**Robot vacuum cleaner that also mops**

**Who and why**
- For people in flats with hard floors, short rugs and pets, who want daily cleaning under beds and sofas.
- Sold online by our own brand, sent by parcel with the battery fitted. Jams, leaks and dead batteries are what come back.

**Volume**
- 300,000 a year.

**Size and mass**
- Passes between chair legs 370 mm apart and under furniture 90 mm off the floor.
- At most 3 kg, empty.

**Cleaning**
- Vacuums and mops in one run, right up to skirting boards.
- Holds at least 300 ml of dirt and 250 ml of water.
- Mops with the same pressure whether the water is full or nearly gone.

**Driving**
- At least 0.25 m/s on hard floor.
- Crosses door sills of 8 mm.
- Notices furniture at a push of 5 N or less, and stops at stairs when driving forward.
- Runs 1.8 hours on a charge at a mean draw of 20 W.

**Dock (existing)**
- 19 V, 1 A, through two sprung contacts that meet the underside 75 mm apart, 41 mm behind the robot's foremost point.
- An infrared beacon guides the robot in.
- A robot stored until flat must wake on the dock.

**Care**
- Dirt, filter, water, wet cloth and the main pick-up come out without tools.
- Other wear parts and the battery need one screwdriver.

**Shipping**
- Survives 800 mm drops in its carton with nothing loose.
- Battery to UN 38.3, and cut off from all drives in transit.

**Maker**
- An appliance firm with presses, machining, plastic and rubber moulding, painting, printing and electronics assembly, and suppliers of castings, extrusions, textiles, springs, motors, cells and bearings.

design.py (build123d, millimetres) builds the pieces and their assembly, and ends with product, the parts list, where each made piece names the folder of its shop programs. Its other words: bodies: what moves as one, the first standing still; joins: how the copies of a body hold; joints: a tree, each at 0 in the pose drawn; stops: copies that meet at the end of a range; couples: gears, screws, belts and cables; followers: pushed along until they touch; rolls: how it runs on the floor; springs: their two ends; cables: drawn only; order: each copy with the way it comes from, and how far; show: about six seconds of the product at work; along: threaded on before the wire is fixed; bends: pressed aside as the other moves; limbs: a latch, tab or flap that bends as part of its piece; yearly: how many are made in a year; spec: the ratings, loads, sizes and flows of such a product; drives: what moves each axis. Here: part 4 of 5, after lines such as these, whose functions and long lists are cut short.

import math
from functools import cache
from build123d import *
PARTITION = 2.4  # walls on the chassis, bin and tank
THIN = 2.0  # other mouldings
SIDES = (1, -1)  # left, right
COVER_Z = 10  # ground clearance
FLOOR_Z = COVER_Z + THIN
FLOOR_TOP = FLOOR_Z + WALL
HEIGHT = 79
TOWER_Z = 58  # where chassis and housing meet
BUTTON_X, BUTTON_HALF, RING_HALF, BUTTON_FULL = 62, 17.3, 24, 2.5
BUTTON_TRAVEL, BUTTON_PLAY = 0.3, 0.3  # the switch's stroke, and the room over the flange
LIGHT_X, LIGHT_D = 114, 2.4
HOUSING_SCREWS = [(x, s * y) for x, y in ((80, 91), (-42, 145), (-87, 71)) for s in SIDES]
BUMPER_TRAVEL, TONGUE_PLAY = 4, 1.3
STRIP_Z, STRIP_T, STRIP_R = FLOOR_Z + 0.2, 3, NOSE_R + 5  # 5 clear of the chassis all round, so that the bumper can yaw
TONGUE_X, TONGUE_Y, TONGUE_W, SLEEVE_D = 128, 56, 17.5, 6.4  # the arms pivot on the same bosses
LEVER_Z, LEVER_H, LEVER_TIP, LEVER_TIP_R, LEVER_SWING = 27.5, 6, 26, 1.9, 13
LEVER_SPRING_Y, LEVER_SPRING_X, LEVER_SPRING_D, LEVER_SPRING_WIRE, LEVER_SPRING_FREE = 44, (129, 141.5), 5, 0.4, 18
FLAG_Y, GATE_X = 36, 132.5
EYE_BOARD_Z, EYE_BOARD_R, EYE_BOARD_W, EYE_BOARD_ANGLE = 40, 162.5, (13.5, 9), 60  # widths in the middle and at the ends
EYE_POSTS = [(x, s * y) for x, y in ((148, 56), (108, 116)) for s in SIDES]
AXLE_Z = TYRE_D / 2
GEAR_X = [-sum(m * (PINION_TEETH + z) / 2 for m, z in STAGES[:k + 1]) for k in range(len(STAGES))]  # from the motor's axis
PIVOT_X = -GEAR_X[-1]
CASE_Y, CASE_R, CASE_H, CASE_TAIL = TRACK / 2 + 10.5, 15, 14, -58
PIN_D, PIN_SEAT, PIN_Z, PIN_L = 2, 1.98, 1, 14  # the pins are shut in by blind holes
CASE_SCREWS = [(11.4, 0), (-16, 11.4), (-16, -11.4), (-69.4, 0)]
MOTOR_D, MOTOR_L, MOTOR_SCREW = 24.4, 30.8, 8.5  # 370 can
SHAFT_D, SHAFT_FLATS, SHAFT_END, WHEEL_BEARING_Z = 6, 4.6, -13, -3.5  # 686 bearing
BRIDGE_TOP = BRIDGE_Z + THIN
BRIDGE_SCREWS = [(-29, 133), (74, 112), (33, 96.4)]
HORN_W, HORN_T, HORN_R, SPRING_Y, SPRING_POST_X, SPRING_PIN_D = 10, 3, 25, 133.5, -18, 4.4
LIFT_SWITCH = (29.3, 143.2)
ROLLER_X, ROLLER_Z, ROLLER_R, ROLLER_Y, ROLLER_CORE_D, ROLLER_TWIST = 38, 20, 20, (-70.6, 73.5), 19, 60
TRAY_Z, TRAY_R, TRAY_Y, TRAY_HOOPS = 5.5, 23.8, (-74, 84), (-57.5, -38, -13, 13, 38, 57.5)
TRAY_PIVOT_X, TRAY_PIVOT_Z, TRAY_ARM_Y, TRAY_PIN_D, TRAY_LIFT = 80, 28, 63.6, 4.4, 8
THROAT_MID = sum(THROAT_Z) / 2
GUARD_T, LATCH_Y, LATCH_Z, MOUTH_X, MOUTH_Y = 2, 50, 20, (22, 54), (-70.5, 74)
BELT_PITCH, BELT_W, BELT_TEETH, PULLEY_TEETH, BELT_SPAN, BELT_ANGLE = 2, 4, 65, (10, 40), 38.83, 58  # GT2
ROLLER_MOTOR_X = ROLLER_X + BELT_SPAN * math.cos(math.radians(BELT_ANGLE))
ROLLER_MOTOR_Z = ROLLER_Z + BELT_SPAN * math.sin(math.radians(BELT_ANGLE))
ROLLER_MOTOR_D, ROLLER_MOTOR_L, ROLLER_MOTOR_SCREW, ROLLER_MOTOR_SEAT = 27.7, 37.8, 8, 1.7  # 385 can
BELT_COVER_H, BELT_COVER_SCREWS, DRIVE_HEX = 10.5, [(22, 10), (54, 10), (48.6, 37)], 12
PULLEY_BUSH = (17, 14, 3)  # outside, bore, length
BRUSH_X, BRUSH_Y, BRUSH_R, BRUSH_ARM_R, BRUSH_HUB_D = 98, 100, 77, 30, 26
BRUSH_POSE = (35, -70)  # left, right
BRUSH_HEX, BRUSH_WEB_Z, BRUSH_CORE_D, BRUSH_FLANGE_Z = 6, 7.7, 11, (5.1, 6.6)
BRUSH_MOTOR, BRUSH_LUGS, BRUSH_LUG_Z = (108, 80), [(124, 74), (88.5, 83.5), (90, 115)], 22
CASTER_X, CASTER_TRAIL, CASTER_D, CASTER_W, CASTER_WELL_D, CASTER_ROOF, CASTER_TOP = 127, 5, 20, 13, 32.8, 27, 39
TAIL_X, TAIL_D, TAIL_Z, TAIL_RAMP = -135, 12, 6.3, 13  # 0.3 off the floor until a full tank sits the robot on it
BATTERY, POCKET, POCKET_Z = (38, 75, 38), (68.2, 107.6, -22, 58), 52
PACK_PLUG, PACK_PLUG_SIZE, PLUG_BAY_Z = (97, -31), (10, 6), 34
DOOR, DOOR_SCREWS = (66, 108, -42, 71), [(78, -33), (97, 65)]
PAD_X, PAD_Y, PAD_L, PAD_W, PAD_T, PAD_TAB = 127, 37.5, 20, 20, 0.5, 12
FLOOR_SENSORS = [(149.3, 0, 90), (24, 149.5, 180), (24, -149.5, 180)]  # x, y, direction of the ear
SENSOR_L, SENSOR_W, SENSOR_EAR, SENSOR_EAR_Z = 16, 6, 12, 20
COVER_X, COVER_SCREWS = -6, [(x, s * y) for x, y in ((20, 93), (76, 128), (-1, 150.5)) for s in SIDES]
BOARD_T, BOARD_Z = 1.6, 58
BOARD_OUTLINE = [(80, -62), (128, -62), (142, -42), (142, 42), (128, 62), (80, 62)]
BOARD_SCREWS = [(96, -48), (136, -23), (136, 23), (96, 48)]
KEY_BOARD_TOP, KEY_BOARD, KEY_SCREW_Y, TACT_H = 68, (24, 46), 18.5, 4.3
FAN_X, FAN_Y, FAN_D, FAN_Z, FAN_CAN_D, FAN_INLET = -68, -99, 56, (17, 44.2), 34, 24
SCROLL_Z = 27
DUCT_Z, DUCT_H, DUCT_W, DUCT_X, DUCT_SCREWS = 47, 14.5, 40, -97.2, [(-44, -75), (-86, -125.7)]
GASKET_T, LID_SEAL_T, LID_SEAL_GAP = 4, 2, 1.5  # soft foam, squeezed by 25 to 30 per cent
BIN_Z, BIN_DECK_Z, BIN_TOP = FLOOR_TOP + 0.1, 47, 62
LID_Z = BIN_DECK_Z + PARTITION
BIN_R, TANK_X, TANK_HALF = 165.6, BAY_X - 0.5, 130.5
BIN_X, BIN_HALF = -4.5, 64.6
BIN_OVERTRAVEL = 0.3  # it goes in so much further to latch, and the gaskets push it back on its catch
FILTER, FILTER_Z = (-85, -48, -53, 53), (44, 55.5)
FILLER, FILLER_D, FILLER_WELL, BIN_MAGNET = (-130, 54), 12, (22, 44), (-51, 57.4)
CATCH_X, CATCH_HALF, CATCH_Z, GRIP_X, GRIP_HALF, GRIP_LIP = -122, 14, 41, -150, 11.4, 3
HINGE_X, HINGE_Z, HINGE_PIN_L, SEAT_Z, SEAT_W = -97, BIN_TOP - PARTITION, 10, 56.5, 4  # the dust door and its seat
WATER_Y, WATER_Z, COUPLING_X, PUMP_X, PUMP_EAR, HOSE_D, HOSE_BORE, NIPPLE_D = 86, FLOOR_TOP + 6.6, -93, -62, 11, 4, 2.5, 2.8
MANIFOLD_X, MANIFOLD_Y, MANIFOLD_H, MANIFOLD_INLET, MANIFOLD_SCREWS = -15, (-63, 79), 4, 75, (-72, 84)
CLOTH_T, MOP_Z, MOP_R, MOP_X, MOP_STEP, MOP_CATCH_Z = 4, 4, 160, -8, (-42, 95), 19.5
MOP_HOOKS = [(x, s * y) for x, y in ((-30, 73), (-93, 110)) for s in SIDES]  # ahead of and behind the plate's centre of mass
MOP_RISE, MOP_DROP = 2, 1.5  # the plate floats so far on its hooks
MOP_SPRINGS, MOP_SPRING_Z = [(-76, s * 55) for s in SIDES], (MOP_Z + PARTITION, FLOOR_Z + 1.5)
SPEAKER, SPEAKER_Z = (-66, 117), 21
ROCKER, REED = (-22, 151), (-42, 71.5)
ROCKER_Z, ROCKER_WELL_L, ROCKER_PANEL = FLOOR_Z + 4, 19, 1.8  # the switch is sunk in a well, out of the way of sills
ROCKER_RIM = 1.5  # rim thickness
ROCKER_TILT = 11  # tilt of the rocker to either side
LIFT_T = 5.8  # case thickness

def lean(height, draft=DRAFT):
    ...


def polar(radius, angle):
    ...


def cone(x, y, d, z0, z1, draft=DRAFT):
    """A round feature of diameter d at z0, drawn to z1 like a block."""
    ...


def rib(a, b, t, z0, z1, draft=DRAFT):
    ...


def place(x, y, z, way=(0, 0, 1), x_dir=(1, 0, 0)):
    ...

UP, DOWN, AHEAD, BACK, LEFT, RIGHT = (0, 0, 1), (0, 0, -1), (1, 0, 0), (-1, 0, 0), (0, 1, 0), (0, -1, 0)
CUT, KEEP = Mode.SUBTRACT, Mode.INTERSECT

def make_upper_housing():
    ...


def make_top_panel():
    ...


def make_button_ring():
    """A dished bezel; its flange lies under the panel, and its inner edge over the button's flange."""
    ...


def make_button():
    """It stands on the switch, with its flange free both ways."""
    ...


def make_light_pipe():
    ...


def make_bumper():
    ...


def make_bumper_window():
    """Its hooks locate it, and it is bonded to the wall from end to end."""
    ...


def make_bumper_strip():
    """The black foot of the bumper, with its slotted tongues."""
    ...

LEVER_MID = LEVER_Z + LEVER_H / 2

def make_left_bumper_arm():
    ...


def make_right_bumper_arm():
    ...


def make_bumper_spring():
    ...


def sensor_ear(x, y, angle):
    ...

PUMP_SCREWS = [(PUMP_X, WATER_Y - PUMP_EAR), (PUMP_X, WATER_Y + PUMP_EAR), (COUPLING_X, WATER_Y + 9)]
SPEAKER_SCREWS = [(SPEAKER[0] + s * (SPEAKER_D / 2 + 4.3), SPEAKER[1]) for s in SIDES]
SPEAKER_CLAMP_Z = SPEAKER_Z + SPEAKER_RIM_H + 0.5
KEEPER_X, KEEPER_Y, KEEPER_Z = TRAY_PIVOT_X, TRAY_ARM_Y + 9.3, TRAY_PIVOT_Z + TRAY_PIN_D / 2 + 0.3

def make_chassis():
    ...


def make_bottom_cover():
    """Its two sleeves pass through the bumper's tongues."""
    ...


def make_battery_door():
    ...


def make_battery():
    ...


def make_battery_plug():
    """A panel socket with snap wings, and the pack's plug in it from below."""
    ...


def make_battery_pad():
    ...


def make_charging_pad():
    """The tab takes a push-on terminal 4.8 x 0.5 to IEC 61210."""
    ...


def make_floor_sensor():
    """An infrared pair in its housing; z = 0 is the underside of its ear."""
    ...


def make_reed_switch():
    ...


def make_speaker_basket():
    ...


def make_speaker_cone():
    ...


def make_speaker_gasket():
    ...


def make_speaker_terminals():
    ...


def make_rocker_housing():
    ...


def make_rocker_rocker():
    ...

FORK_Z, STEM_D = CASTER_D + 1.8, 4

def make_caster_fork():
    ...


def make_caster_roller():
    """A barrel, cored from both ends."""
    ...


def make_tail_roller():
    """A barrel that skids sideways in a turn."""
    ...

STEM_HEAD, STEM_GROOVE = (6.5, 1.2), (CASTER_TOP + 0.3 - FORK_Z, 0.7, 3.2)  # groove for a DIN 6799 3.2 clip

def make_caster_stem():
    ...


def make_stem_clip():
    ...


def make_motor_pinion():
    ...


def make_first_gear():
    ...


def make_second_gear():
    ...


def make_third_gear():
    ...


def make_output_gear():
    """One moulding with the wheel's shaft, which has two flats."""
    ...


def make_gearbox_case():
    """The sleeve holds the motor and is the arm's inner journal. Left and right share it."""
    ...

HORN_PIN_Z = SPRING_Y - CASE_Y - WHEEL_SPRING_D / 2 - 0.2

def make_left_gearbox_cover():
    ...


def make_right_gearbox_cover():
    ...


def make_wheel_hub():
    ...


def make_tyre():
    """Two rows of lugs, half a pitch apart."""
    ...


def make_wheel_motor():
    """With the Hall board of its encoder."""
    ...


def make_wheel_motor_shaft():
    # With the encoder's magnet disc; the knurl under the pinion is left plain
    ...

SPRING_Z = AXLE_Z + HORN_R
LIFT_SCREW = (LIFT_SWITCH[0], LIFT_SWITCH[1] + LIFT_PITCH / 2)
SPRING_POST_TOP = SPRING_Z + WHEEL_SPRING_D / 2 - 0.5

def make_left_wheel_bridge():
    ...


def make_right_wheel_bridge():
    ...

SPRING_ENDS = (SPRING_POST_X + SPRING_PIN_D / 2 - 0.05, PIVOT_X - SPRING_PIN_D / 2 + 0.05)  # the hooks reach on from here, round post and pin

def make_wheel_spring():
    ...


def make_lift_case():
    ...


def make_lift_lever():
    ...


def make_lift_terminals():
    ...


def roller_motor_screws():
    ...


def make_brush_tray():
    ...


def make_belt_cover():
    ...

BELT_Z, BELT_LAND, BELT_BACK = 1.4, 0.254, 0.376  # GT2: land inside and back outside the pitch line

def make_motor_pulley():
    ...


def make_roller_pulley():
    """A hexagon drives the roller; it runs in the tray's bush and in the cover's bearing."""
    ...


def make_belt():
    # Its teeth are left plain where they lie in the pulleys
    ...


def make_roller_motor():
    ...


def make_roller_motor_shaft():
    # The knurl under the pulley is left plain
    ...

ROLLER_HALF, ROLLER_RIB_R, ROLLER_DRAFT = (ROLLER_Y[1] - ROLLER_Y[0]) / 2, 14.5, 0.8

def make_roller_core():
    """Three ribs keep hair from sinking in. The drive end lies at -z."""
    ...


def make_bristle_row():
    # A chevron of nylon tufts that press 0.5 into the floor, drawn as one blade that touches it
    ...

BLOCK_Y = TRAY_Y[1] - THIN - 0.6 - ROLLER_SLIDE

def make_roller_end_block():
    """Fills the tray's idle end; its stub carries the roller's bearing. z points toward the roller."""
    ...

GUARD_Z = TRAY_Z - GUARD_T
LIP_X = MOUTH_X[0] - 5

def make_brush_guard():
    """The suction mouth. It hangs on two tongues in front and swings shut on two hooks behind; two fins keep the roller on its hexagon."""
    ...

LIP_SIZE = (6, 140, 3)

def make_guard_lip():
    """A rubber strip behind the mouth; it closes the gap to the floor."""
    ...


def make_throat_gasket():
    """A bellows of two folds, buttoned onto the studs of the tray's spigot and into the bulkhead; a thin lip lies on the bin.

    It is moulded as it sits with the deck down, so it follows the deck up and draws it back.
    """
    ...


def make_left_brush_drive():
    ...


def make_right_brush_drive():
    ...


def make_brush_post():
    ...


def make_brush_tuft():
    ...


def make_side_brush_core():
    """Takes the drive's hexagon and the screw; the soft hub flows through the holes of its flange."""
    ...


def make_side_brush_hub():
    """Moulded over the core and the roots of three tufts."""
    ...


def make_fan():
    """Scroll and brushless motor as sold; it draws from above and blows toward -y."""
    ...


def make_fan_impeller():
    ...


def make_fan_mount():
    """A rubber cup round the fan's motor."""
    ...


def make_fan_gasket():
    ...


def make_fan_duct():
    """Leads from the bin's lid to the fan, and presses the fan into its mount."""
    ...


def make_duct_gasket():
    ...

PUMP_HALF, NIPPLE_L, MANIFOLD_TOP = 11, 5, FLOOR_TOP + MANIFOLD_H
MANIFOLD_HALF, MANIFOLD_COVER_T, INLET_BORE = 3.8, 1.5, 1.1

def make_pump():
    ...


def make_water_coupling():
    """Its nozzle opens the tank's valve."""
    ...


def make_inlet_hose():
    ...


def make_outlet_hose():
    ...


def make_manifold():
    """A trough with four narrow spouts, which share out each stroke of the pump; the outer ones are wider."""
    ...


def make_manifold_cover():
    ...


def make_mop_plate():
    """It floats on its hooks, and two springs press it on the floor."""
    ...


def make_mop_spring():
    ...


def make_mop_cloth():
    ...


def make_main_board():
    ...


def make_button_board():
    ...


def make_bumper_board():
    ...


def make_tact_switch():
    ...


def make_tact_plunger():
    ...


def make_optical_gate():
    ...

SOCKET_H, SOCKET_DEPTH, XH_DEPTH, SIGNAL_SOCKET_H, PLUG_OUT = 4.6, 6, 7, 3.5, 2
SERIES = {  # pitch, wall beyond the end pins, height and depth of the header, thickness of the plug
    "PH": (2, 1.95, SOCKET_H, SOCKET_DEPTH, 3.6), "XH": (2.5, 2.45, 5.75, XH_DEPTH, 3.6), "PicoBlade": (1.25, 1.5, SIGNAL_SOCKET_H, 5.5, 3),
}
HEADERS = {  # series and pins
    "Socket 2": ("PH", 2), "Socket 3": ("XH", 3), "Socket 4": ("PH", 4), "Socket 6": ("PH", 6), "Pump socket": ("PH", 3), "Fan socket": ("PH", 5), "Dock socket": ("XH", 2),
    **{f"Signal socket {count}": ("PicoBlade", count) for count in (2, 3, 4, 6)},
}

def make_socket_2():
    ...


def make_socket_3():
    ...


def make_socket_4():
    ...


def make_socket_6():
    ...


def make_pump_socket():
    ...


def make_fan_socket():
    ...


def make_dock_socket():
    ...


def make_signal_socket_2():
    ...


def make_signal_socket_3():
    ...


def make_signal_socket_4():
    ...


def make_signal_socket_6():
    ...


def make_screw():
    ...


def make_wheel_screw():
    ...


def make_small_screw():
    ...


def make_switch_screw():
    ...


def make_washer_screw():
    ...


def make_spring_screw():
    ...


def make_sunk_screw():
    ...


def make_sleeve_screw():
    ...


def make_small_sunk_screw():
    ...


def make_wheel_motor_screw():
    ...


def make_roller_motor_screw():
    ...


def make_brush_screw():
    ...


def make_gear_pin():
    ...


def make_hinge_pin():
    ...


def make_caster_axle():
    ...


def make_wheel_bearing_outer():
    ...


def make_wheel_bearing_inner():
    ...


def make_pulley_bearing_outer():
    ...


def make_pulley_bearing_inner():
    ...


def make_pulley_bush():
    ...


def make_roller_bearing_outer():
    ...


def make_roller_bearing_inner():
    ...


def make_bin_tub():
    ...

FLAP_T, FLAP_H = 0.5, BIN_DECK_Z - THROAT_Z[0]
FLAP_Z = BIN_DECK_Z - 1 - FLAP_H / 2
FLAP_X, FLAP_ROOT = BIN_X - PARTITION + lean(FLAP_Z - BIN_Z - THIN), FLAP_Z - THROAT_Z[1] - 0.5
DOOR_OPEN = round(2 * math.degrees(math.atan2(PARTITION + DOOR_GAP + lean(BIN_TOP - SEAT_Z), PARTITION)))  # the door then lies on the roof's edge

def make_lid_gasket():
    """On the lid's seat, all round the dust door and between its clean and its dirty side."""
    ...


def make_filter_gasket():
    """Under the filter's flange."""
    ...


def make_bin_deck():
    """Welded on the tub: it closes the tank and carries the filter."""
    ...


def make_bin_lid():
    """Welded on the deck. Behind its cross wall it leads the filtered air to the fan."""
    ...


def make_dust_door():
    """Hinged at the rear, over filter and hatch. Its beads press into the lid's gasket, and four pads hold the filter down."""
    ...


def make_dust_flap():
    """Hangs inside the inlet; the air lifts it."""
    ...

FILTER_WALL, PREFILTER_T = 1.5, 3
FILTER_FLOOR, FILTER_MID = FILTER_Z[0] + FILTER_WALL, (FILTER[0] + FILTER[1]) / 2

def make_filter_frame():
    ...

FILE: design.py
FILTER_SIZE = (FILTER[1] - FILTER[0] - 2 * FILTER_WALL - 0.6, FILTER[3] - FILTER[2] - 2 * FILTER_WALL - 0.6)


def make_filter_foam():
    with BuildPart() as foam:
        with BuildSketch():
            RectangleRounded(*FILTER_SIZE, 2)
        extrude(amount=PREFILTER_T)
    return foam.part

def make_pleated_filter():
    # The foam band that seals its edge in the frame is drawn as part of the rim
    (width, length), height, pleats = FILTER_SIZE, FILTER_Z[1] - FILTER_FLOOR - PREFILTER_T, 20
    zigzag = [(-length / 2 + 0.5 + k * (length - 1) / (2 * pleats), k % 2 * (height - 1.2)) for k in range(2 * pleats + 1)]
    with BuildPart() as cartridge:
        with BuildSketch():
            RectangleRounded(width, length, 2)
            RectangleRounded(width - 2, length - 2, 1, mode=CUT)
        extrude(amount=height)
        with BuildSketch(Plane.YZ):
            Polygon(*zigzag, *[(y, z + 1.2) for y, z in zigzag[::-1]], align=None)
        extrude(amount=width / 2 - 0.9, both=True)
    return cartridge.part


def make_filler_plug():
    """A bead holds it under the deck."""
    grip = FILLER_D / 2 + 0.15
    with BuildPart() as plug:
        with BuildSketch(Plane.XZ):
            Polygon((0, 0), (grip - 1.25, 0), (grip - 1.15, -4.6), (grip - 0.5, -4.6), (grip + 0.2, -3.2), (grip, -2.6), (grip, 0), (grip + 2.5, 0), (grip + 2.5, 2), (0, 2), align=None)
        revolve(axis=Axis.Z)
        add(rib((-7, 0), (7, 0), 2.6, 2, BIN_TOP - LID_Z - 0.4, 2))  # tab to pull it by
        add(cone(0, 3, 0.8, 0, 2, 0), mode=CUT)  # lets air in as the pump draws
    return plug.part


def make_tank_valve():
    """A grommet with a lip behind the wall, drawn as the nozzle holds it open."""
    with BuildPart() as valve:
        with BuildSketch(Plane.XZ):
            Polygon((1.4, 1), (4.8, 1), (4.8, 0), (3.75, 0), (3.75, -2.5), (4.05, -2.6), (2.8, -4.5), (1.4, -4.5), align=None)
        revolve(axis=Axis.Z)
    return valve.part


def make_magnet():
    with BuildPart() as magnet:
        add(cone(0, 0, 8, 0, 3, 0))
        chamfer(magnet.edges().filter_by(GeomType.CIRCLE), 0.2)
    return magnet.part


# ---------------------------------------------------------------- where things stand

BOARD_TOP, KEY_BOARD_Z, EYE_BOARD_TOP = BOARD_Z + BOARD_T, KEY_BOARD_TOP - BOARD_T, EYE_BOARD_Z + BOARD_T
EDGE_Z, SIGNAL_Z, UNDER_Z = BOARD_TOP + SOCKET_H / 2, BOARD_TOP + SIGNAL_SOCKET_H / 2, BOARD_Z - SOCKET_DEPTH
BOARD_REAR, BOARD_SIDE, BOARD_FRONT = BOARD_OUTLINE[0][0], BOARD_OUTLINE[-1][1], BOARD_OUTLINE[2][0]
SOCKETS = {
    "switch": ("Signal socket 2", (BOARD_REAR, 22, SIGNAL_Z), BACK), "roller": ("Socket 2", (BOARD_REAR, -16, EDGE_Z), BACK), "pump": ("Pump socket", (BOARD_REAR, 31, EDGE_Z), BACK),
    "speaker": ("Signal socket 3", (BOARD_REAR, 40, SIGNAL_Z), BACK), "reed": ("Signal socket 2", (BOARD_REAR, 49, SIGNAL_Z), BACK), "dock": ("Dock socket", (118, 14, BOARD_Z - XH_DEPTH), DOWN),
    "left brush": ("Socket 2", (105, BOARD_SIDE, EDGE_Z), LEFT), "right brush": ("Socket 2", (105, -BOARD_SIDE, EDGE_Z), RIGHT),
    "battery": ("Socket 3", (108, -31, BOARD_Z - XH_DEPTH), DOWN),
    "fan": ("Fan socket", (BOARD_REAR, -3, EDGE_Z), BACK), "button": ("Signal socket 4", (BOARD_REAR, 10, SIGNAL_Z), BACK), "front floor": ("Socket 4", (120, -14, UNDER_Z), DOWN),
    "left floor": ("Socket 4", (116, BOARD_SIDE, EDGE_Z), LEFT), "right floor": ("Socket 4", (116, -BOARD_SIDE, EDGE_Z), RIGHT),
    "button board": ("Socket 4", (BUTTON_X - KEY_BOARD[0] / 2, 0, KEY_BOARD_Z - SOCKET_H / 2), BACK),
    "left wheel": ("Socket 6", (92, BOARD_SIDE, EDGE_Z), LEFT), "right wheel": ("Socket 6", (92, -BOARD_SIDE, EDGE_Z), RIGHT),
    "bumper": ("Signal socket 6", (BOARD_FRONT, 0, SIGNAL_Z), AHEAD), "bumper board": ("Socket 6", (151.3, 25.5, EYE_BOARD_TOP + SOCKET_DEPTH), UP),
}


def socket_places(header):
    return [place(*mouth, way, AHEAD if way[1] else LEFT) for kind, mouth, way in SOCKETS.values() if kind == header]


def socket_copy(name):
    header = SOCKETS[name][0]
    return f"{header}-{[key for key, (kind, *_) in SOCKETS.items() if kind == header].index(name) + 1}"


MODULES = [place(PIVOT_X, s * CASE_Y, AXLE_Z, (0, s, 0)) for s in SIDES]
AXLES = [module * Pos(GEAR_X[-1], 0) for module in MODULES]
LIFT_SWITCHES = [place(LIFT_SWITCH[0], s * LIFT_SWITCH[1], BRIDGE_TOP + LIFT_T / 2, (0, 0, s), (0, -s, 0)) * Pos(0, 0, -LIFT_T / 2) for s in SIDES]
SPEAKER_SEAT = place(*SPEAKER, SPEAKER_Z, DOWN, BACK)
PLATE = place(0, TRAY_Y[0], 0, RIGHT)
ROLLER = place(ROLLER_X, sum(ROLLER_Y) / 2, ROLLER_Z, LEFT)
ROLLER_MOTOR = PLATE * Pos(ROLLER_MOTOR_X, ROLLER_MOTOR_Z, -ROLLER_MOTOR_SEAT) * Rot(0, 0, BELT_ANGLE)
BRUSHES = [Pos(BRUSH_X, s * BRUSH_Y) * Rot(0, 0, angle) for s, angle in zip(SIDES, BRUSH_POSE)]
POCKET_MID = ((POCKET[0] + POCKET[1]) / 2, (POCKET[2] + POCKET[3]) / 2)
BATTERY_Z = FLOOR_Z + 1
SUNK = Rot(180, 0, 0)  # a screw that goes in from below

if __name__ == "__main__":
    screw_9, small_screw, washer_screw = make_screw(), make_small_screw(), make_washer_screw()
    sunk_screw, small_sunk_screw, spring_screw = make_sunk_screw(), make_small_sunk_screw(), make_spring_screw()

    def at(places, piece):
        return [spot * piece for spot in places]

    assembly = Compound(children=[
        make_chassis(),  # Chassis-1
        make_upper_housing(),  # Upper housing-1
        make_top_panel(),  # Top panel-1
        Pos(BUTTON_X, 0) * make_button_ring(),  # Button ring-1
        Pos(BUTTON_X, 0) * make_button(),  # Button-1
        Pos(LIGHT_X, 0) * make_light_pipe(),  # Light pipe-1
        make_bottom_cover(),  # Bottom cover-1
        make_battery_door(),  # Battery door-1
        *at([Pos(x, y, TOWER_Z - 0.8 - THIN) * SUNK for x, y in HOUSING_SCREWS], screw_9),  # Housing screw
        *at([Pos(x, y, COVER_Z) * SUNK for x, y in COVER_SCREWS + DOOR_SCREWS], sunk_screw),  # Cover screw

        make_bumper(),  # Bumper-1
        make_bumper_window(),  # Bumper window-1
        make_bumper_strip(),  # Bumper strip-1
        Pos(0, 0, EYE_BOARD_Z) * make_bumper_board(),  # Bumper board-1
        *at([Pos(x, y, EYE_BOARD_Z) * SUNK for x, y in EYE_POSTS], small_screw),  # Bumper board screw
        *at([Pos(TONGUE_X, s * TONGUE_Y, COVER_Z) * SUNK for s in SIDES], make_sleeve_screw()),  # Sleeve screw
        Pos(TONGUE_X, TONGUE_Y) * make_left_bumper_arm(),  # Left bumper arm-1
        Pos(TONGUE_X, -TONGUE_Y) * make_right_bumper_arm(),  # Right bumper arm-1
        *at([Pos(TONGUE_X, s * TONGUE_Y, LEVER_Z + LEVER_H + 0.3) for s in SIDES], washer_screw),  # Arm screw
        *at([place(LEVER_SPRING_X[0], s * LEVER_SPRING_Y, LEVER_MID, AHEAD, LEFT) for s in SIDES], make_bumper_spring()),  # Bumper spring

        *at(MODULES, make_gearbox_case()),  # Gearbox case
        MODULES[0] * make_left_gearbox_cover(),  # Left gearbox cover-1
        MODULES[1] * make_right_gearbox_cover(),  # Right gearbox cover-1
        *at([module * Pos(x, y, CASE_H + THIN) for module in MODULES for x, y in CASE_SCREWS], small_sunk_screw),  # Gearbox screw
        *at(MODULES, make_wheel_motor()),  # Wheel motor
        *at(MODULES, make_wheel_motor_shaft()),  # Wheel motor shaft
        *at([module * Pos(0, s * MOTOR_SCREW, THIN) for module in MODULES for s in SIDES], make_wheel_motor_screw()),  # Wheel motor screw
        *at(MODULES, make_motor_pinion()),  # Motor pinion
        *at([module * Pos(x, 0, PIN_Z) for module in MODULES for x in GEAR_X[:3]], make_gear_pin()),  # Gear pin
        *at([module * Pos(GEAR_X[0], 0) for module in MODULES], make_first_gear()),  # First gear
        *at([module * Pos(GEAR_X[1], 0) for module in MODULES], make_second_gear()),  # Second gear
        *at([module * Pos(GEAR_X[2], 0) for module in MODULES], make_third_gear()),  # Third gear
        *at(AXLES, make_output_gear()),  # Output gear
        *at([axle * Pos(0, 0, WHEEL_BEARING_Z) for axle in AXLES], make_wheel_bearing_outer()),  # Wheel bearing outer
        *at([axle * Pos(0, 0, WHEEL_BEARING_Z) for axle in AXLES], make_wheel_bearing_inner()),  # Wheel bearing inner
        *at(AXLES, make_wheel_hub()),  # Wheel hub
        *at(AXLES, make_tyre()),  # Tyre
        *at([axle * Pos(0, 0, SHAFT_END - 0.2 - THIN) * SUNK for axle in AXLES], make_wheel_screw()),  # Wheel screw
        make_left_wheel_bridge(),  # Left wheel bridge-1
        make_right_wheel_bridge(),  # Right wheel bridge-1
        *at([Pos(x, s * y, BRIDGE_TOP) for s in SIDES for x, y in BRIDGE_SCREWS], screw_9),  # Bridge screw
        *at([place(SPRING_ENDS[0], s * SPRING_Y, SPRING_Z, AHEAD, LEFT) for s in SIDES], make_wheel_spring()),  # Wheel spring
        *at([Pos(SPRING_POST_X, s * SPRING_Y, SPRING_POST_TOP) for s in SIDES], spring_screw),  # Spring screw
        *at([module * Pos(0, -s * HORN_R, HORN_PIN_Z) * SUNK for module, s in zip(MODULES, SIDES)], spring_screw),  # Horn screw
        *at(LIFT_SWITCHES, make_lift_case()),  # Lift switch
        *at(LIFT_SWITCHES, make_lift_lever()),  # Lift switch lever
        *at(LIFT_SWITCHES, make_lift_terminals()),  # Lift switch terminals
        *at([Pos(LIFT_SCREW[0], s * LIFT_SCREW[1], BRIDGE_TOP + LIFT_T) for s in SIDES], make_switch_screw()),  # Switch screw

        Pos(CASTER_X, 0) * make_caster_fork(),  # Caster fork-1
        Pos(CASTER_X, 0, FORK_Z) * make_caster_stem(),  # Caster stem-1
        Pos(CASTER_X, 0, FORK_Z + STEM_GROOVE[0] + 0.05) * make_stem_clip(),  # Stem clip-1
        place(CASTER_X - CASTER_TRAIL, 0, CASTER_D / 2, LEFT) * make_caster_roller(),  # Caster roller-1
        place(CASTER_X - CASTER_TRAIL, -10, CASTER_D / 2, LEFT) * make_caster_axle(),  # Caster axle-1
        place(TAIL_X, 0, TAIL_Z, LEFT) * make_tail_roller(),  # Tail roller-1
        place(TAIL_X, -10, TAIL_Z, LEFT) * make_caster_axle(),  # Tail axle-1

        make_brush_tray(),  # Brush tray-1
        *at([Pos(KEEPER_X, s * KEEPER_Y, KEEPER_Z) for s in SIDES], washer_screw),  # Pivot screw
        ROLLER_MOTOR * make_roller_motor(),  # Roller motor-1
        ROLLER_MOTOR * make_roller_motor_shaft(),  # Roller motor shaft-1
        *at([PLATE * Pos(x, z) for x, z in roller_motor_screws()], make_roller_motor_screw()),  # Roller motor screw
        PLATE * Pos(ROLLER_MOTOR_X, ROLLER_MOTOR_Z) * make_motor_pulley(),  # Motor pulley-1
        PLATE * Pos(ROLLER_X, ROLLER_Z, -PULLEY_BUSH[2]) * make_pulley_bush(),  # Pulley bush-1
        PLATE * Pos(ROLLER_X, ROLLER_Z) * make_roller_pulley(),  # Roller pulley-1
        PLATE * Pos(ROLLER_X, ROLLER_Z, BELT_Z) * Rot(0, 0, BELT_ANGLE) * make_belt(),  # Belt-1
        PLATE * make_belt_cover(),  # Belt cover-1
        *at([PLATE * Pos(x, z, BELT_COVER_H) for x, z in BELT_COVER_SCREWS], small_sunk_screw),  # Belt cover screw
        PLATE * Pos(ROLLER_X, ROLLER_Z, BELT_COVER_H - THIN - 4) * make_pulley_bearing_outer(),  # Pulley bearing outer-1
        PLATE * Pos(ROLLER_X, ROLLER_Z, BELT_COVER_H - THIN - 4) * make_pulley_bearing_inner(),  # Pulley bearing inner-1
        ROLLER * make_roller_core(),  # Roller core-1
        *at([ROLLER * Rot(0, 0, 120 * k + (120 - ROLLER_TWIST) / 2) for k in range(3)], make_bristle_row()),  # Bristle row
        ROLLER * Pos(0, 0, ROLLER_HALF - 5) * make_roller_bearing_outer(),  # Roller bearing outer-1
        ROLLER * Pos(0, 0, ROLLER_HALF - 5) * make_roller_bearing_inner(),  # Roller bearing inner-1
        place(ROLLER_X, BLOCK_Y, ROLLER_Z, RIGHT) * make_roller_end_block(),  # Roller end block-1
        make_brush_guard(),  # Brush guard-1
        Pos(LIP_X + 1, sum(MOUTH_Y) / 2, GUARD_Z - LIP_SIZE[2]) * make_guard_lip(),  # Guard lip-1
        place(0, 0, THROAT_MID, AHEAD, LEFT) * make_throat_gasket(),  # Throat gasket-1

        Pos(BRUSH_X, BRUSH_Y) * make_left_brush_drive(),  # Left brush drive-1
        Pos(BRUSH_X, -BRUSH_Y) * make_right_brush_drive(),  # Right brush drive-1
        BRUSHES[0] * make_brush_post(),  # Left brush post-1
        BRUSHES[1] * make_brush_post(),  # Right brush post-1
        *at([Pos(x, s * y, BRUSH_LUG_Z + THIN) for s in SIDES for x, y in BRUSH_LUGS], screw_9),  # Brush drive screw
        *at(BRUSHES, make_side_brush_core()),  # Side brush core
        *at(BRUSHES, make_side_brush_hub()),  # Side brush hub
        *at([brush * Rot(0, 0, 120 * k) for brush in BRUSHES for k in range(3)], make_brush_tuft()),  # Brush tuft
        *at([brush * Pos(0, 0, BRUSH_WEB_Z - 1.5) * SUNK for brush in BRUSHES], make_brush_screw()),  # Side brush screw

        Pos(FAN_X, FAN_Y, FLOOR_TOP) * make_fan_mount(),  # Fan mount-1
        Pos(FAN_X, FAN_Y) * make_fan(),  # Fan-1
        Pos(FAN_X, FAN_Y) * make_fan_impeller(),  # Fan impeller-1
        Pos(FAN_X, FAN_Y, DUCT_Z - GASKET_T) * make_fan_gasket(),  # Fan gasket-1
        make_fan_duct(),  # Fan duct-1
        place(DUCT_X, FAN_Y, DUCT_Z + DUCT_H / 2, BACK, LEFT) * make_duct_gasket(),  # Duct gasket-1
        *at([Pos(x, y, DUCT_Z + THIN) for x, y in DUCT_SCREWS], screw_9),  # Duct screw

        make_bin_tub(),  # Bin tub-1
        make_bin_deck(),  # Bin deck-1
        make_bin_lid(),  # Bin lid-1
        place(FLAP_X, 0, FLAP_Z, (-1, 0, lean(1)), LEFT) * make_dust_flap(),  # Dust flap-1
        Pos(0, 0, SEAT_Z) * make_lid_gasket(),  # Lid gasket-1
        make_dust_door(),  # Dust door-1
        *at([place(HINGE_X, s * BIN_HALF, HINGE_Z, (0, -s, 0)) for s in SIDES], make_hinge_pin()),  # Hinge pin
        Pos(0, 0, LID_Z) * make_filter_gasket(),  # Filter gasket-1
        make_filter_frame(),  # Filter frame-1
        Pos(FILTER_MID, 0, FILTER_FLOOR) * make_filter_foam(),  # Filter foam-1
        Pos(FILTER_MID, 0, FILTER_FLOOR + PREFILTER_T) * make_pleated_filter(),  # Pleated filter-1
        Pos(*FILLER, LID_Z) * make_filler_plug(),  # Filler plug-1
        place(TANK_X + 0.1, WATER_Y, WATER_Z, AHEAD, LEFT) * make_tank_valve(),  # Tank valve-1
        place(BIN_MAGNET[0] - 1.5, BIN_MAGNET[1], BIN_Z + PARTITION + 4, AHEAD, LEFT) * make_magnet(),  # Bin magnet-1

        Pos(COUPLING_X, WATER_Y, WATER_Z) * make_water_coupling(),  # Water coupling-1
        Pos(PUMP_X, WATER_Y, WATER_Z) * make_pump(),  # Water pump-1
        *at([Pos(x, y, WATER_Z + THIN) for x, y in PUMP_SCREWS], screw_9),  # Pump screw
        make_inlet_hose(),  # Inlet hose-1
        make_outlet_hose(),  # Outlet hose-1
        Pos(MANIFOLD_X, 0) * make_manifold(),  # Manifold-1
        Pos(MANIFOLD_X, 0) * make_manifold_cover(),  # Manifold cover-1
        *at([Pos(MANIFOLD_X, y, MANIFOLD_TOP + MANIFOLD_COVER_T) for y in MANIFOLD_SCREWS], small_screw),  # Manifold screw
        make_mop_plate(),  # Mop plate-1
        make_mop_cloth(),  # Mop cloth-1
        *at([Pos(x, y, MOP_SPRING_Z[0]) for x, y in MOP_SPRINGS], make_mop_spring()),  # Mop spring

        Pos(*POCKET_MID, BATTERY_Z) * make_battery(),  # Battery-1
        Pos(*POCKET_MID, POCKET_Z - 1.5) * make_battery_pad(),  # Battery pad-1
        Pos(*PACK_PLUG, PLUG_BAY_Z + THIN) * make_battery_plug(),  # Battery plug-1
        *at([Pos(PAD_X, s * PAD_Y, FLOOR_Z - PAD_T) for s in SIDES], make_charging_pad()),  # Charging pad
        Pos(0, 0, BOARD_Z) * make_main_board(),  # Main board-1
        *at([Pos(x, y, BOARD_TOP) for x, y in BOARD_SCREWS], small_screw),  # Board screw
        *at([place(GATE_X, s * FLAG_Y, BOARD_Z, DOWN) for s in SIDES], make_optical_gate()),  # Optical gate
        Pos(BUTTON_X, 0, KEY_BOARD_Z) * make_button_board(),  # Button board-1
        *at([Pos(BUTTON_X, s * KEY_SCREW_Y, KEY_BOARD_Z) * SUNK for s in SIDES], small_screw),  # Button board screw
        Pos(BUTTON_X, 0, KEY_BOARD_TOP) * Rot(0, 0, 90) * make_tact_switch(),  # Tact switch-1
        Pos(BUTTON_X, 0, KEY_BOARD_TOP) * make_tact_plunger(),  # Tact plunger-1
        *at(socket_places("Socket 2"), make_socket_2()),  # Socket 2
        *at(socket_places("Socket 3"), make_socket_3()),  # Socket 3
        *at(socket_places("Socket 4"), make_socket_4()),  # Socket 4
        *at(socket_places("Socket 6"), make_socket_6()),  # Socket 6
        *at(socket_places("Pump socket"), make_pump_socket()),  # Pump socket
        *at(socket_places("Fan socket"), make_fan_socket()),  # Fan socket
        *at(socket_places("Dock socket"), make_dock_socket()),  # Dock socket
        *at(socket_places("Signal socket 2"), make_signal_socket_2()),  # Signal socket 2
        *at(socket_places("Signal socket 3"), make_signal_socket_3()),  # Signal socket 3
        *at(socket_places("Signal socket 4"), make_signal_socket_4()),  # Signal socket 4
        *at(socket_places("Signal socket 6"), make_signal_socket_6()),  # Signal socket 6
        *at([Pos(x, y, SENSOR_EAR_Z) * Rot(0, 0, angle) for x, y, angle in FLOOR_SENSORS], make_floor_sensor()),  # Floor sensor
        Pos(*REED, SENSOR_EAR_Z) * make_reed_switch(),  # Reed switch-1
        *at([Pos(x, y, SENSOR_EAR_Z + 1.5) for x, y in [sensor_ear(*sensor) for sensor in FLOOR_SENSORS] + [REED]], small_screw),  # Sensor screw
        SPEAKER_SEAT * make_speaker_basket(),  # Speaker-1
        SPEAKER_SEAT * make_speaker_cone(),  # Speaker cone-1
        SPEAKER_SEAT * make_speaker_gasket(),  # Speaker gasket-1
        SPEAKER_SEAT * make_speaker_terminals(),  # Speaker terminals-1
        *at([Pos(x, y, SPEAKER_CLAMP_Z) for x, y in SPEAKER_SCREWS], washer_screw),  # Speaker screw
        place(*ROCKER, ROCKER_Z, DOWN) * make_rocker_housing(),  # Main switch-1
        place(*ROCKER, ROCKER_Z, DOWN) * make_rocker_rocker(),  # Main switch rocker-1
    ])


# ---------------------------------------------------------------- the product

def made(material, finish, *names, **more):
    return {name: {"folder": name.lower().replace(" ", "_"), "material": material, "finish": finish, **more} for name in names}


def bought(what, *names, **more):
    return {name: {"bought": what, **more} for name in names}


def unit(what, material, finish, grams, name, **more):
    return bought(what, name, material=material, finish=finish, grams=grams, **more)


def tapping(what, d, length, start, grams, *names):
    thread = {"male": True, "d": d, "pitch": -round(0.38 * d, 1), "from": [0, 0, -start], "to": [0, 0, -length]}
    return bought(what, *names, material="steel", finish="zinc steel", grams=grams, threads=[thread])


def tapped(d, *ends):
    return [{"male": False, "d": d, "pitch": {2.5: 0.45, 3: 0.5}[d], "from": a, "to": b} for a, b in ends]


def copies(name, first, last=None):
    return [f"{name}-{k}" for k in range(first, (last or first) + 1)]


def put(names, way=UP, travel=80):
    return {"put": names if isinstance(names, list) else [names], "from": list(way), "travel": travel}


def hinge(name, on, at, axis, **more):
    return {"name": name, "type": "hinge", "on": on, "moves": name, "at": list(at), "axis": list(axis), **more}


def tangents(points):
    """At each point, that of the circle through its neighbours."""
    legs = [(b - a) / (b - a).length ** 2 for a, b in zip(points, points[1:])]
    return [(a + b).normalized() for a, b in zip(legs[:1] + legs, legs + legs[-1:])]


def wire(d, colour, points, body="frame"):
    """Its first two points are on that body; it leaves and arrives along its first and last leg."""
    points = [Vector(point) for point in points]
    return {"d": d, "finish": colour, "through": [[body if k < 2 else "frame", list(point), list(way)] for k, (point, way) in enumerate(zip(points, tangents(points)))]}


def row(middle, way, along, count, pitch, run=1.5):
    """For each terminal of a row: its place, and the end of its wire's straight run."""
    spots = [Vector(middle) + Vector(along) * pitch * (k - (count - 1) / 2) for k in range(count)]
    return [(spot, spot + Vector(way).normalized() * run) for spot in spots]


def pins(name, *numbers):
    """The terminals of a plug, by the pin numbers of its header. The button board's header hangs upside down."""
    header, mouth, way = SOCKETS[name]
    series, count = HEADERS[header]
    along = LEFT if way[2] else Vector(DOWN if name == "button board" else UP).cross(Vector(way))
    places = row(Vector(mouth) + Vector(way) * PLUG_OUT, way, along, count, SERIES[series][0])
    return [places[number - 1] for number in numbers] or places


def loom(d, starts, route, ends, body="frame", cores=None):
    """A wire from each start to its end; along the route they lie in one bundle."""
    count, route = len(starts), [Vector(point) for point in route]
    centre = lambda terminals: sum((run for _, run in terminals), Vector()) / count
    across, planes = ends[0][0] - ends[-1][0], []
    for point, way in reversed(list(zip(route, tangents([centre(starts), *route, centre(ends)])[1:]))):
        across -= way * across.dot(way)
        planes.insert(0, Plane(point, x_dir=across, z_dir=way))
    lay = lambda k: polar(d / 2 / math.sin(math.pi / count), (-1) ** k * (k + 0.5) * 180 / count)
    return [wire(d, (cores or CORES)[k], [*start, *[plane.from_local_coords(lay(k)) for plane in planes], *end[::-1]], body) for k, (start, end) in enumerate(zip(starts, ends))]


CORES = [f"{colour} rubber" for colour in ("#b3261e", "#1c1c1e", "#e0b422", "#2b6cc4", "#2e8b57", "#e6e4e1")]
PACK_CORES = [CORES[k] for k in (0, 2, 1)]  # plus, thermistor, minus
SIGNAL_WIRE, MOTOR_WIRE, PACK_WIRE = 0.8, 1.0, 1.3  # AWG 28, 24 and 22, thin-walled
WHITE, BLACK, SMOKE, NATURAL = "#e6e4e1 plastic", "#1c1c1e plastic", "#34363a plastic", "#f0ede2 plastic"
WHEEL_MOTOR, ROLLER_MOTOR_NAME = "brushed DC motor 370, 12 V, 5000 rpm under load, 1.2 A stalled, knurled shaft, with magnetic encoder", "brushed DC motor 385, 14.4 V, 5200 rpm under load, 10 W, knurled shaft"
BLOWER, ROCKER_SWITCH = "brushless fan motor with centrifugal impeller and scroll, 14.4 V 12 W, 15000 rpm, with speed signal", "rectangular rocker switch 15 x 10.5, cut-out 13.5 x 8.5, 1-pole, 3 A"
LOUDSPEAKER = "small loudspeaker 28 x 5, 8 ohm, 0.5 W"
MICROSWITCH, TACT = "subminiature microswitch with lever, 13 x 6, 3 A, PCB", "tactile switch 6 x 6 x 4.3, surface mount, 1.6 N"

PIECES = {
    **made("ABS", WHITE, "Upper housing", "Bumper"),
    **made("PC", WHITE, "Top panel"),
    **made("ABS", "#b9bcc2 paint", "Button ring"),
    **made("PC", "#d9d7d4 plastic", "Button"),
    **made("PC", "clear", "Light pipe"),
    **made("PC", "#101014 plastic", "Bumper window"),
    **made("ABS", BLACK, "Chassis", "Bottom cover", "Battery door", "Bumper strip", "Brush tray", "Belt cover", "Fan duct", "Wheel hub"),
    **made("PC-ABS", BLACK, "Gearbox case", "Left gearbox cover", "Right gearbox cover", "Left wheel bridge", "Right wheel bridge", "Dust door"),
    **made("PC", SMOKE, "Bin tub", "Bin deck", "Bin lid"),
    **made("ABS", SMOKE, "Mop plate"),
    **made("ABS", "#8a8d92 plastic", "Brush guard", "Roller core", "Manifold", "Manifold cover"),
    **made("PP", "#8a8d92 plastic", "Filter frame"),
    **made("acetal (POM)", NATURAL, "Motor pinion", "Second gear", "Output gear", "Motor pulley", "Roller pulley", "Roller end block"),
    **made("PA6", NATURAL, "First gear", "Third gear", "Caster roller", "Tail roller", "Side brush core"),
    **made("acetal (POM)", BLACK, "Caster fork", "Left bumper arm", "Right bumper arm"),  # carbon black makes the arms' flags opaque to infrared
    **made("TPE", "#3a3b3d rubber", "Tyre", "Side brush hub"),
    **made("silicone", "#5b7fa6 rubber", "Filler plug"),
    **made("silicone", "black rubber", "Throat gasket"),
    **made("rubber NR", "black rubber", "Fan mount"),
    **made("rubber EPDM", "black rubber", "Guard lip"),
    **made("rubber EPDM", "black rubber", "Dust flap", flexible=True),
    **made("foam", "#202022 foam", "Fan gasket", "Duct gasket", "Lid gasket", "Filter gasket", "Battery pad", "Filter foam"),
    **made("fabric", "#46587a fabric", "Mop cloth"),
    **made("brass C260", "nickel", "Charging pad"),
    **made("cold-heading steel C10C", "zinc steel", "Caster stem"),

    **made("stainless steel 304", "stainless steel", "Bumper spring", "Mop spring"),
    **made("spring steel", "steel", "Wheel spring"),
    **made("FR4", "green", "Main board", "Button board", "Bumper board"),
    **unit(WHEEL_MOTOR, "steel", "zinc steel", 56, "Wheel motor", threads=tapped(3, *[([0, s * MOTOR_SCREW, 0], [0, s * MOTOR_SCREW, -4]) for s in SIDES])),
    **unit(WHEEL_MOTOR, "steel", "steel", 3, "Wheel motor shaft"),
    **unit(ROLLER_MOTOR_NAME, "steel", "zinc steel", 75, "Roller motor", threads=tapped(2.5, *[([0, s * ROLLER_MOTOR_SCREW, 0], [0, s * ROLLER_MOTOR_SCREW, -4]) for s in SIDES])),
    **unit(ROLLER_MOTOR_NAME, "steel", "steel", 1.5, "Roller motor shaft"),
    **unit(BLOWER, "PBT-GF30", BLACK, 105, "Fan"),
    **unit(BLOWER, "PBT-GF30", NATURAL, 10, "Fan impeller"),
    **unit(f"toothed belt GT2, {BELT_W} wide, endless, {BELT_TEETH * BELT_PITCH} long, {BELT_TEETH} teeth", "rubber", "black rubber", 0.7, "Belt", flexible=True),
    **unit("tufted nylon bristle row", "PA6", "#2a2a2e plastic", 3, "Bristle row"),
    **unit("bundle of nylon bristles", "PA6", "#1a1a1a plastic", 0.4, "Brush tuft", flexible=True),
    **unit("pleated HEPA filter cartridge with foam edge seal", "paper", "white", 9, "Pleated filter"),
    **unit("silicone slit valve for a 7 mm hole", "silicone", "#5b7fa6 rubber", 0.2, "Tank valve"),
    **unit("tank coupling with 3 mm nozzle and hose nipple", "acetal (POM)", NATURAL, 1, "Water coupling"),
    **unit("solenoid diaphragm water pump 5 V 1 W with check valves, 0.05 ml in a stroke of 20 ms", "PP", NATURAL, 14, "Water pump"),
    **bought("silicone hose 2.5 x 4", "Inlet hose", "Outlet hose", material="silicone", finish="#d8dde0 rubber", grams=0.4, tube=HOSE_D),
    **unit("lithium-ion battery pack 4 x 18650, 14.4 V 3200 mAh, 3 A, with protection circuit and thermistor", "PVC", "#2b6cc4 plastic", 210, "Battery"),
    **unit("infrared floor sensor, reflective, 3.3 V", "PC", BLACK, 2, "Floor sensor"),
    **unit("slotted optical switch ITR9608, 13 x 6 x 10, 5 mm gap", "PC", BLACK, 0.5, "Optical gate"),
    **unit("reed switch in a flanged case, 0.5 A", "PA6", BLACK, 1, "Reed switch"),
    **unit(LOUDSPEAKER, "zinc steel", "zinc steel", 5.2, "Speaker"),
    **unit(LOUDSPEAKER, "paper or polyester film", "black", 0.16, "Speaker cone", flexible=True),
    **unit(LOUDSPEAKER, "grey board", "grey", 0.08, "Speaker gasket"),
    **unit(LOUDSPEAKER, "epoxy board with solder pads", "green", 0.03, "Speaker terminals"),
    **unit(ROCKER_SWITCH, "pa66", BLACK, 1.4, "Main switch"),
    **unit(ROCKER_SWITCH, "pa66", BLACK, 0.5, "Main switch rocker"),
    **unit(MICROSWITCH, "pbt", BLACK, 0.45, "Lift switch"),
    **unit(MICROSWITCH, "brass", "silver-plated", 0.066, "Lift switch terminals"),
    **unit(MICROSWITCH, "stainless steel 301", "stainless steel", 0.1, "Lift switch lever"),
    **unit(TACT, "pa6", BLACK, 0.25, "Tact switch"),
    **unit(TACT, "pom", "grey plastic", 0.03, "Tact plunger"),
    **{f"Socket {n}": {"bought": f"JST PH connector, {n} pins, header with plug, 2 A", "material": "pa66", "finish": NATURAL, "grams": 0.15 * n} for n in (2, 4, 6)},
    **unit("JST PH connector, 3 pins, header with plug, 2 A", "pa66", NATURAL, 0.45, "Pump socket"),
    **unit("JST PH connector, 5 pins, header with plug, 2 A", "pa66", NATURAL, 0.75, "Fan socket"),
    **unit("JST XH connector, 3 pins, header with plug, 3 A", "pa66", NATURAL, 0.6, "Socket 3"),
    **unit("JST XH connector, 2 pins, header with plug, 3 A", "pa66", NATURAL, 0.4, "Dock socket"),
    **{f"Signal socket {n}": {"bought": f"Molex PicoBlade connector, {n} pins, header with plug, 1 A", "material": "pa66", "finish": NATURAL, "grams": 0.05 * n} for n in (2, 3, 4, 6)},
    **unit("JST SM connector, 3 pins, panel socket with plug, 3 A", "pa66", BLACK, 1.5, "Battery plug"),
    **bought("BEARING 686", "Wheel bearing outer", "Wheel bearing inner"),
    **bought("BEARING 684", "Pulley bearing outer", "Pulley bearing inner"),
    **bought("BEARING 624", "Roller bearing outer", "Roller bearing inner"),
    **unit("oil-filled sintered bronze bush 14 x 17 x 3", "sintered bronze", "bronze", 1.5, "Pulley bush"),
    **bought("ISO2338 2x14", "Gear pin"),
    **bought("hinge pin 2 x 10, knurled at one end", "Hinge pin", material="stainless steel 304", finish="stainless steel", grams=0.25),  # the knurl is left plain
    **bought("axle pin 3 x 20, knurled at one end", "Caster axle", "Tail axle", material="stainless steel 304", finish="stainless steel", grams=1.1),  # the knurl is left plain
    **bought("DIN6799 3.2", "Stem clip"),
    **bought("MAGNET 8x3", "Bin magnet"),
    **bought("ISO7045 M3x5", "Wheel motor screw"),  # the machine screws have a nylon locking patch
    **bought("ISO7045 M2.5x5", "Roller motor screw"),
    **bought("ISO7045 M2.5x8", "Side brush screw"),
    **bought("TAPPING 2.9x9.5", "Housing screw", "Bridge screw", "Brush drive screw", "Duct screw", "Pump screw"),
    **bought("TAPPING 2.2x9.5", "Wheel screw"),
    **bought("TAPPING 2.2x6.5", "Board screw", "Bumper board screw", "Manifold screw", "Button board screw", "Sensor screw"),
    **tapping("pan-head tapping screw ST1.9 x 10", 1.9, 10, 0, 0.25, "Switch screw"),
    **tapping("washer-head tapping screw ST2.9 x 6.5", 2.9, 6.5, 0, 1.1, "Arm screw", "Pivot screw", "Speaker screw"),
    **tapping("washer-head tapping screw ST2.2 x 6.5", 2.2, 6.5, 0, 0.5, "Spring screw", "Horn screw"),
    **tapping("countersunk tapping screw ISO 7050 ST2.9 x 9.5", 2.9, 9.5, 1.3, 0.5, "Cover screw"),
    **tapping("countersunk tapping screw ISO 7050 ST2.9 x 13", 2.9, 13, 1.3, 0.6, "Sleeve screw"),
    **tapping("countersunk tapping screw ISO 7050 ST2.2 x 9.5", 2.2, 9.5, 0.8, 0.3, "Gearbox screw", "Belt cover screw"),
}

TRAY_PARTS = ["Brush tray-1", "Pulley bush-1", "Roller motor-1", *copies("Roller motor screw", 1, 2), "Belt-1", "Belt cover-1", *copies("Belt cover screw", 1, 3), "Pulley bearing outer-1",
              "Roller bearing inner-1", "Roller end block-1", "Brush guard-1", "Guard lip-1"]
BODIES = {
    "frame": ["Chassis-1"],
    "bumper": ["Bumper-1", "Bumper window-1", "Bumper strip-1", "Bumper board-1", *copies("Bumper board screw", 1, len(EYE_POSTS)), socket_copy("bumper board")],
    "caster swivel": ["Caster fork-1", "Caster stem-1", "Stem clip-1", "Caster axle-1"],
    "caster roller": ["Caster roller-1"],
    "tail roller": ["Tail roller-1"],
    "mop": ["Mop plate-1", "Mop cloth-1"],
    "brush deck": TRAY_PARTS,
    "roller": ["Roller core-1", *copies("Bristle row", 1, 3), "Roller bearing outer-1", "Roller pulley-1", "Pulley bearing inner-1"],
    "roller rotor": ["Roller motor shaft-1", "Motor pulley-1"],
    "fan": ["Fan impeller-1"],
    "bin": ["Bin tub-1", "Bin deck-1", "Bin lid-1", "Lid gasket-1", "Filter gasket-1", "Dust flap-1", "Filter frame-1", "Filter foam-1", "Pleated filter-1", "Filler plug-1", "Tank valve-1", "Bin magnet-1"],
    "dust door": ["Dust door-1", *copies("Hinge pin", 1, 2)],
    "button": ["Button-1", "Tact plunger-1"],  # the button only stands on the plunger, which does not rise with it
    "main switch": ["Main switch rocker-1"],
}
JOINS = [  # the welds are ultrasonic
    ["Top panel-1", "Upper housing-1", "glue"],  # double-sided tape
    ["Bumper strip-1", "Bumper-1", "weld"], ["Bumper window-1", "Bumper-1", "glue"], ["Bumper window-1", "Bumper-1", "snap"],
    ["Caster stem-1", "Caster fork-1", "press"], ["Caster axle-1", "Caster fork-1", "press"], ["Tail axle-1", "Chassis-1", "press"],
    ["Pulley bush-1", "Brush tray-1", "press"], ["Motor pulley-1", "Roller motor shaft-1", "press"],
    ["Pulley bearing outer-1", "Belt cover-1", "press"], ["Pulley bearing inner-1", "Roller pulley-1", "press"],
    ["Roller bearing outer-1", "Roller core-1", "press"], ["Roller bearing inner-1", "Roller end block-1", "press"],
    *[[row, "Roller core-1", "glue"] for row in copies("Bristle row", 1, 3)],  # the bristles are tufted into the core
    ["Brush guard-1", "Brush tray-1", "snap"], ["Guard lip-1", "Brush guard-1", "glue"], ["Throat gasket-1", "Chassis-1", "press"],
    ["Fan gasket-1", "Fan duct-1", "glue"], ["Duct gasket-1", "Fan duct-1", "glue"], ["Battery pad-1", "Chassis-1", "glue"],
    ["Bin deck-1", "Bin tub-1", "weld"], ["Bin lid-1", "Bin deck-1", "weld"], ["Dust flap-1", "Bin tub-1", "glue"], ["Filler plug-1", "Bin deck-1", "press"],
    ["Lid gasket-1", "Bin lid-1", "glue"], ["Filter gasket-1", "Bin deck-1", "glue"], ["Filter frame-1", "Bin lid-1", "snap"], *[[pin, "Dust door-1", "press"] for pin in copies("Hinge pin", 1, 2)],
    ["Tank valve-1", "Bin tub-1", "press"], ["Bin magnet-1", "Bin tub-1", "glue"], ["Manifold cover-1", "Manifold-1", "weld"],
    ["Inlet hose-1", "Water coupling-1", "press"], ["Inlet hose-1", "Water pump-1", "press"], ["Outlet hose-1", "Water pump-1", "press"], ["Outlet hose-1", "Manifold cover-1", "press"],
    ["Main switch-1", "Chassis-1", "snap"], ["Battery plug-1", "Chassis-1", "snap"],
    *[[pad, "Chassis-1", "glue"] for pad in copies("Charging pad", 1, 2)],  # tape holds them while they are wired; the bottom cover then clamps their rims
    ["Mop cloth-1", "Mop plate-1", "glue"],  # the cloth hangs on hook tape and peels off for washing
    ["Tact switch-1", "Button board-1", "solder"], *[[gate, "Main board-1", "solder"] for gate in copies("Optical gate", 1, 2)],
    *[[socket_copy(name), {"button board": "Button board-1", "bumper board": "Bumper board-1"}.get(name, "Main board-1"), "solder"] for name in SOCKETS],
]
JOINTS = [
    {"name": "bumper", "type": "slide", "on": "frame", "moves": "bumper", "at": [TONGUE_X, 0, STRIP_Z], "axis": list(BACK), "range": [0, BUMPER_TRAVEL]},  # a hit on one flank also yaws it by up to 1.5 degrees about the other sleeve
    hinge("caster swivel", "frame", (CASTER_X, 0, CASTER_ROOF), UP),
    hinge("caster roller", "caster swivel", (CASTER_X - CASTER_TRAIL, 0, CASTER_D / 2), LEFT),
    hinge("brush deck", "frame", (TRAY_PIVOT_X, 0, TRAY_PIVOT_Z), LEFT, range=[0, TRAY_LIFT], holds_by="load"),  # rugs and sills lift it, and it falls back
    hinge("tail roller", "frame", (TAIL_X, 0, TAIL_Z), LEFT),
    {"name": "mop", "type": "slide", "on": "frame", "moves": "mop", "at": [MOP_SPRINGS[0][0], 0, FLOOR_Z], "axis": list(UP), "range": [-MOP_DROP, MOP_RISE], "lifted": True},
    hinge("roller", "brush deck", (ROLLER_X, 0, ROLLER_Z), LEFT),
    hinge("roller rotor", "brush deck", (ROLLER_MOTOR_X, TRAY_Y[0], ROLLER_MOTOR_Z), LEFT),
    hinge("fan", "frame", (FAN_X, FAN_Y, SCROLL_Z), UP),
    {"name": "bin", "type": "slide", "on": "frame", "moves": "bin", "at": [TANK_X, 0, BIN_Z], "axis": list(BACK), "range": [-BIN_OVERTRAVEL, 175], "comes_out": True, "after": {"bin catch": 4}},
    hinge("dust door", "bin", (HINGE_X, 0, HINGE_Z), RIGHT, range=[0, DOOR_OPEN], holds_by="hand", after={"bin catch": 4, "bin": 175, "left door latch": 6, "right door latch": 6}),
    {"name": "button", "type": "slide", "on": "frame", "moves": "button", "at": [BUTTON_X, 0, HEIGHT], "axis": list(DOWN), "range": [-BUTTON_PLAY, BUTTON_TRAVEL], "holds_by": ["Tact switch-1", "Tact plunger-1"]},
    hinge("main switch", "frame", (*ROCKER, ROCKER_Z - ROCKER_RIM / 2), RIGHT, range=[0, 2 * ROCKER_TILT], holds_by=["Main switch-1", "Main switch rocker-1"]),
]
STOPS = [
    {"joint": "bumper", "at": 0, "between": ["Bumper strip-1", "Bottom cover-1"]}, {"joint": "bumper", "at": BUMPER_TRAVEL, "between": ["Bumper strip-1", "Bottom cover-1"]},
    {"joint": "brush deck", "at": 0, "between": ["Brush tray-1", "Chassis-1"]}, {"joint": "brush deck", "at": TRAY_LIFT, "between": ["Brush tray-1", "Upper housing-1"]},
    {"joint": "bin", "at": -BIN_OVERTRAVEL, "between": ["Bin tub-1", "Chassis-1"]},
    {"joint": "dust door", "at": 0, "between": ["Dust door-1", "Filter frame-1"]}, {"joint": "dust door", "at": DOOR_OPEN, "between": ["Dust door-1", "Bin lid-1"]},
    {"joint": "mop", "at": -MOP_DROP, "between": ["mop hook 1", "Chassis-1"]}, {"joint": "mop", "at": MOP_RISE, "between": ["Mop plate-1", "Chassis-1"]},
    {"joint": "button", "at": -BUTTON_PLAY, "between": ["Button-1", "Button ring-1"]}, {"joint": "button", "at": BUTTON_TRAVEL, "between": ["Tact plunger-1", "Tact switch-1"]},
]
COUPLES = [{"follows": "roller rotor", "drive": "roller", "between": ["Motor pulley-1", "Roller pulley-1"], "belt": "Belt-1"}]
DRIVES = [
    {"joint": "roller", "by": ["Roller motor-1", "Roller motor shaft-1"], "rated": 0.04, "peak": 0.15, "speed": 7800},
    {"joint": "fan", "by": ["Fan-1", "Fan impeller-1"], "rated": 0.005, "peak": 0.01, "speed": 90000},
]
SPRINGS = [{"copy": f"Mop spring-{n}", "from": ["mop", [x, y, MOP_SPRING_Z[0]]], "to": ["frame", [x, y, MOP_SPRING_Z[1]]]} for n, (x, y) in enumerate(MOP_SPRINGS, 1)]
LIMBS = [
    {"name": "bin catch", "of": "Bin lid-1", "box": [[-175, -CATCH_HALF - 0.6, CATCH_Z - 0.5], [CATCH_X, CATCH_HALF + 0.6, 70]], "at": [CATCH_X, 0, BIN_TOP - 1], "axis": list(RIGHT), "range": [0, 4]},
    {"name": "dust flap", "of": "Dust flap-1", "box": [[-40, FLAP_ROOT, -1], [40, 20, 2]], "at": [FLAP_X - FLAP_T, 0, FLAP_Z - FLAP_ROOT], "axis": list(LEFT), "range": [0, 70]},
    *[{"name": f"mop hook {n}", "of": "Mop plate-1", "box": [[x - 5, y - 3, MOP_Z + PARTITION + 0.1], [x + 5, y + 3, 30]], "at": [x, y - math.copysign(THIN / 2, y), MOP_Z + PARTITION + 0.1],
       "axis": [math.copysign(1, y), 0, 0], "range": [0, 3]} for n, (x, y) in enumerate(MOP_HOOKS, 1)],
]
FOLLOWERS, SIDE_CABLES, MODULE_STEPS, SIDE_STEPS, BRUSH_STEPS = [], [], [], [], []
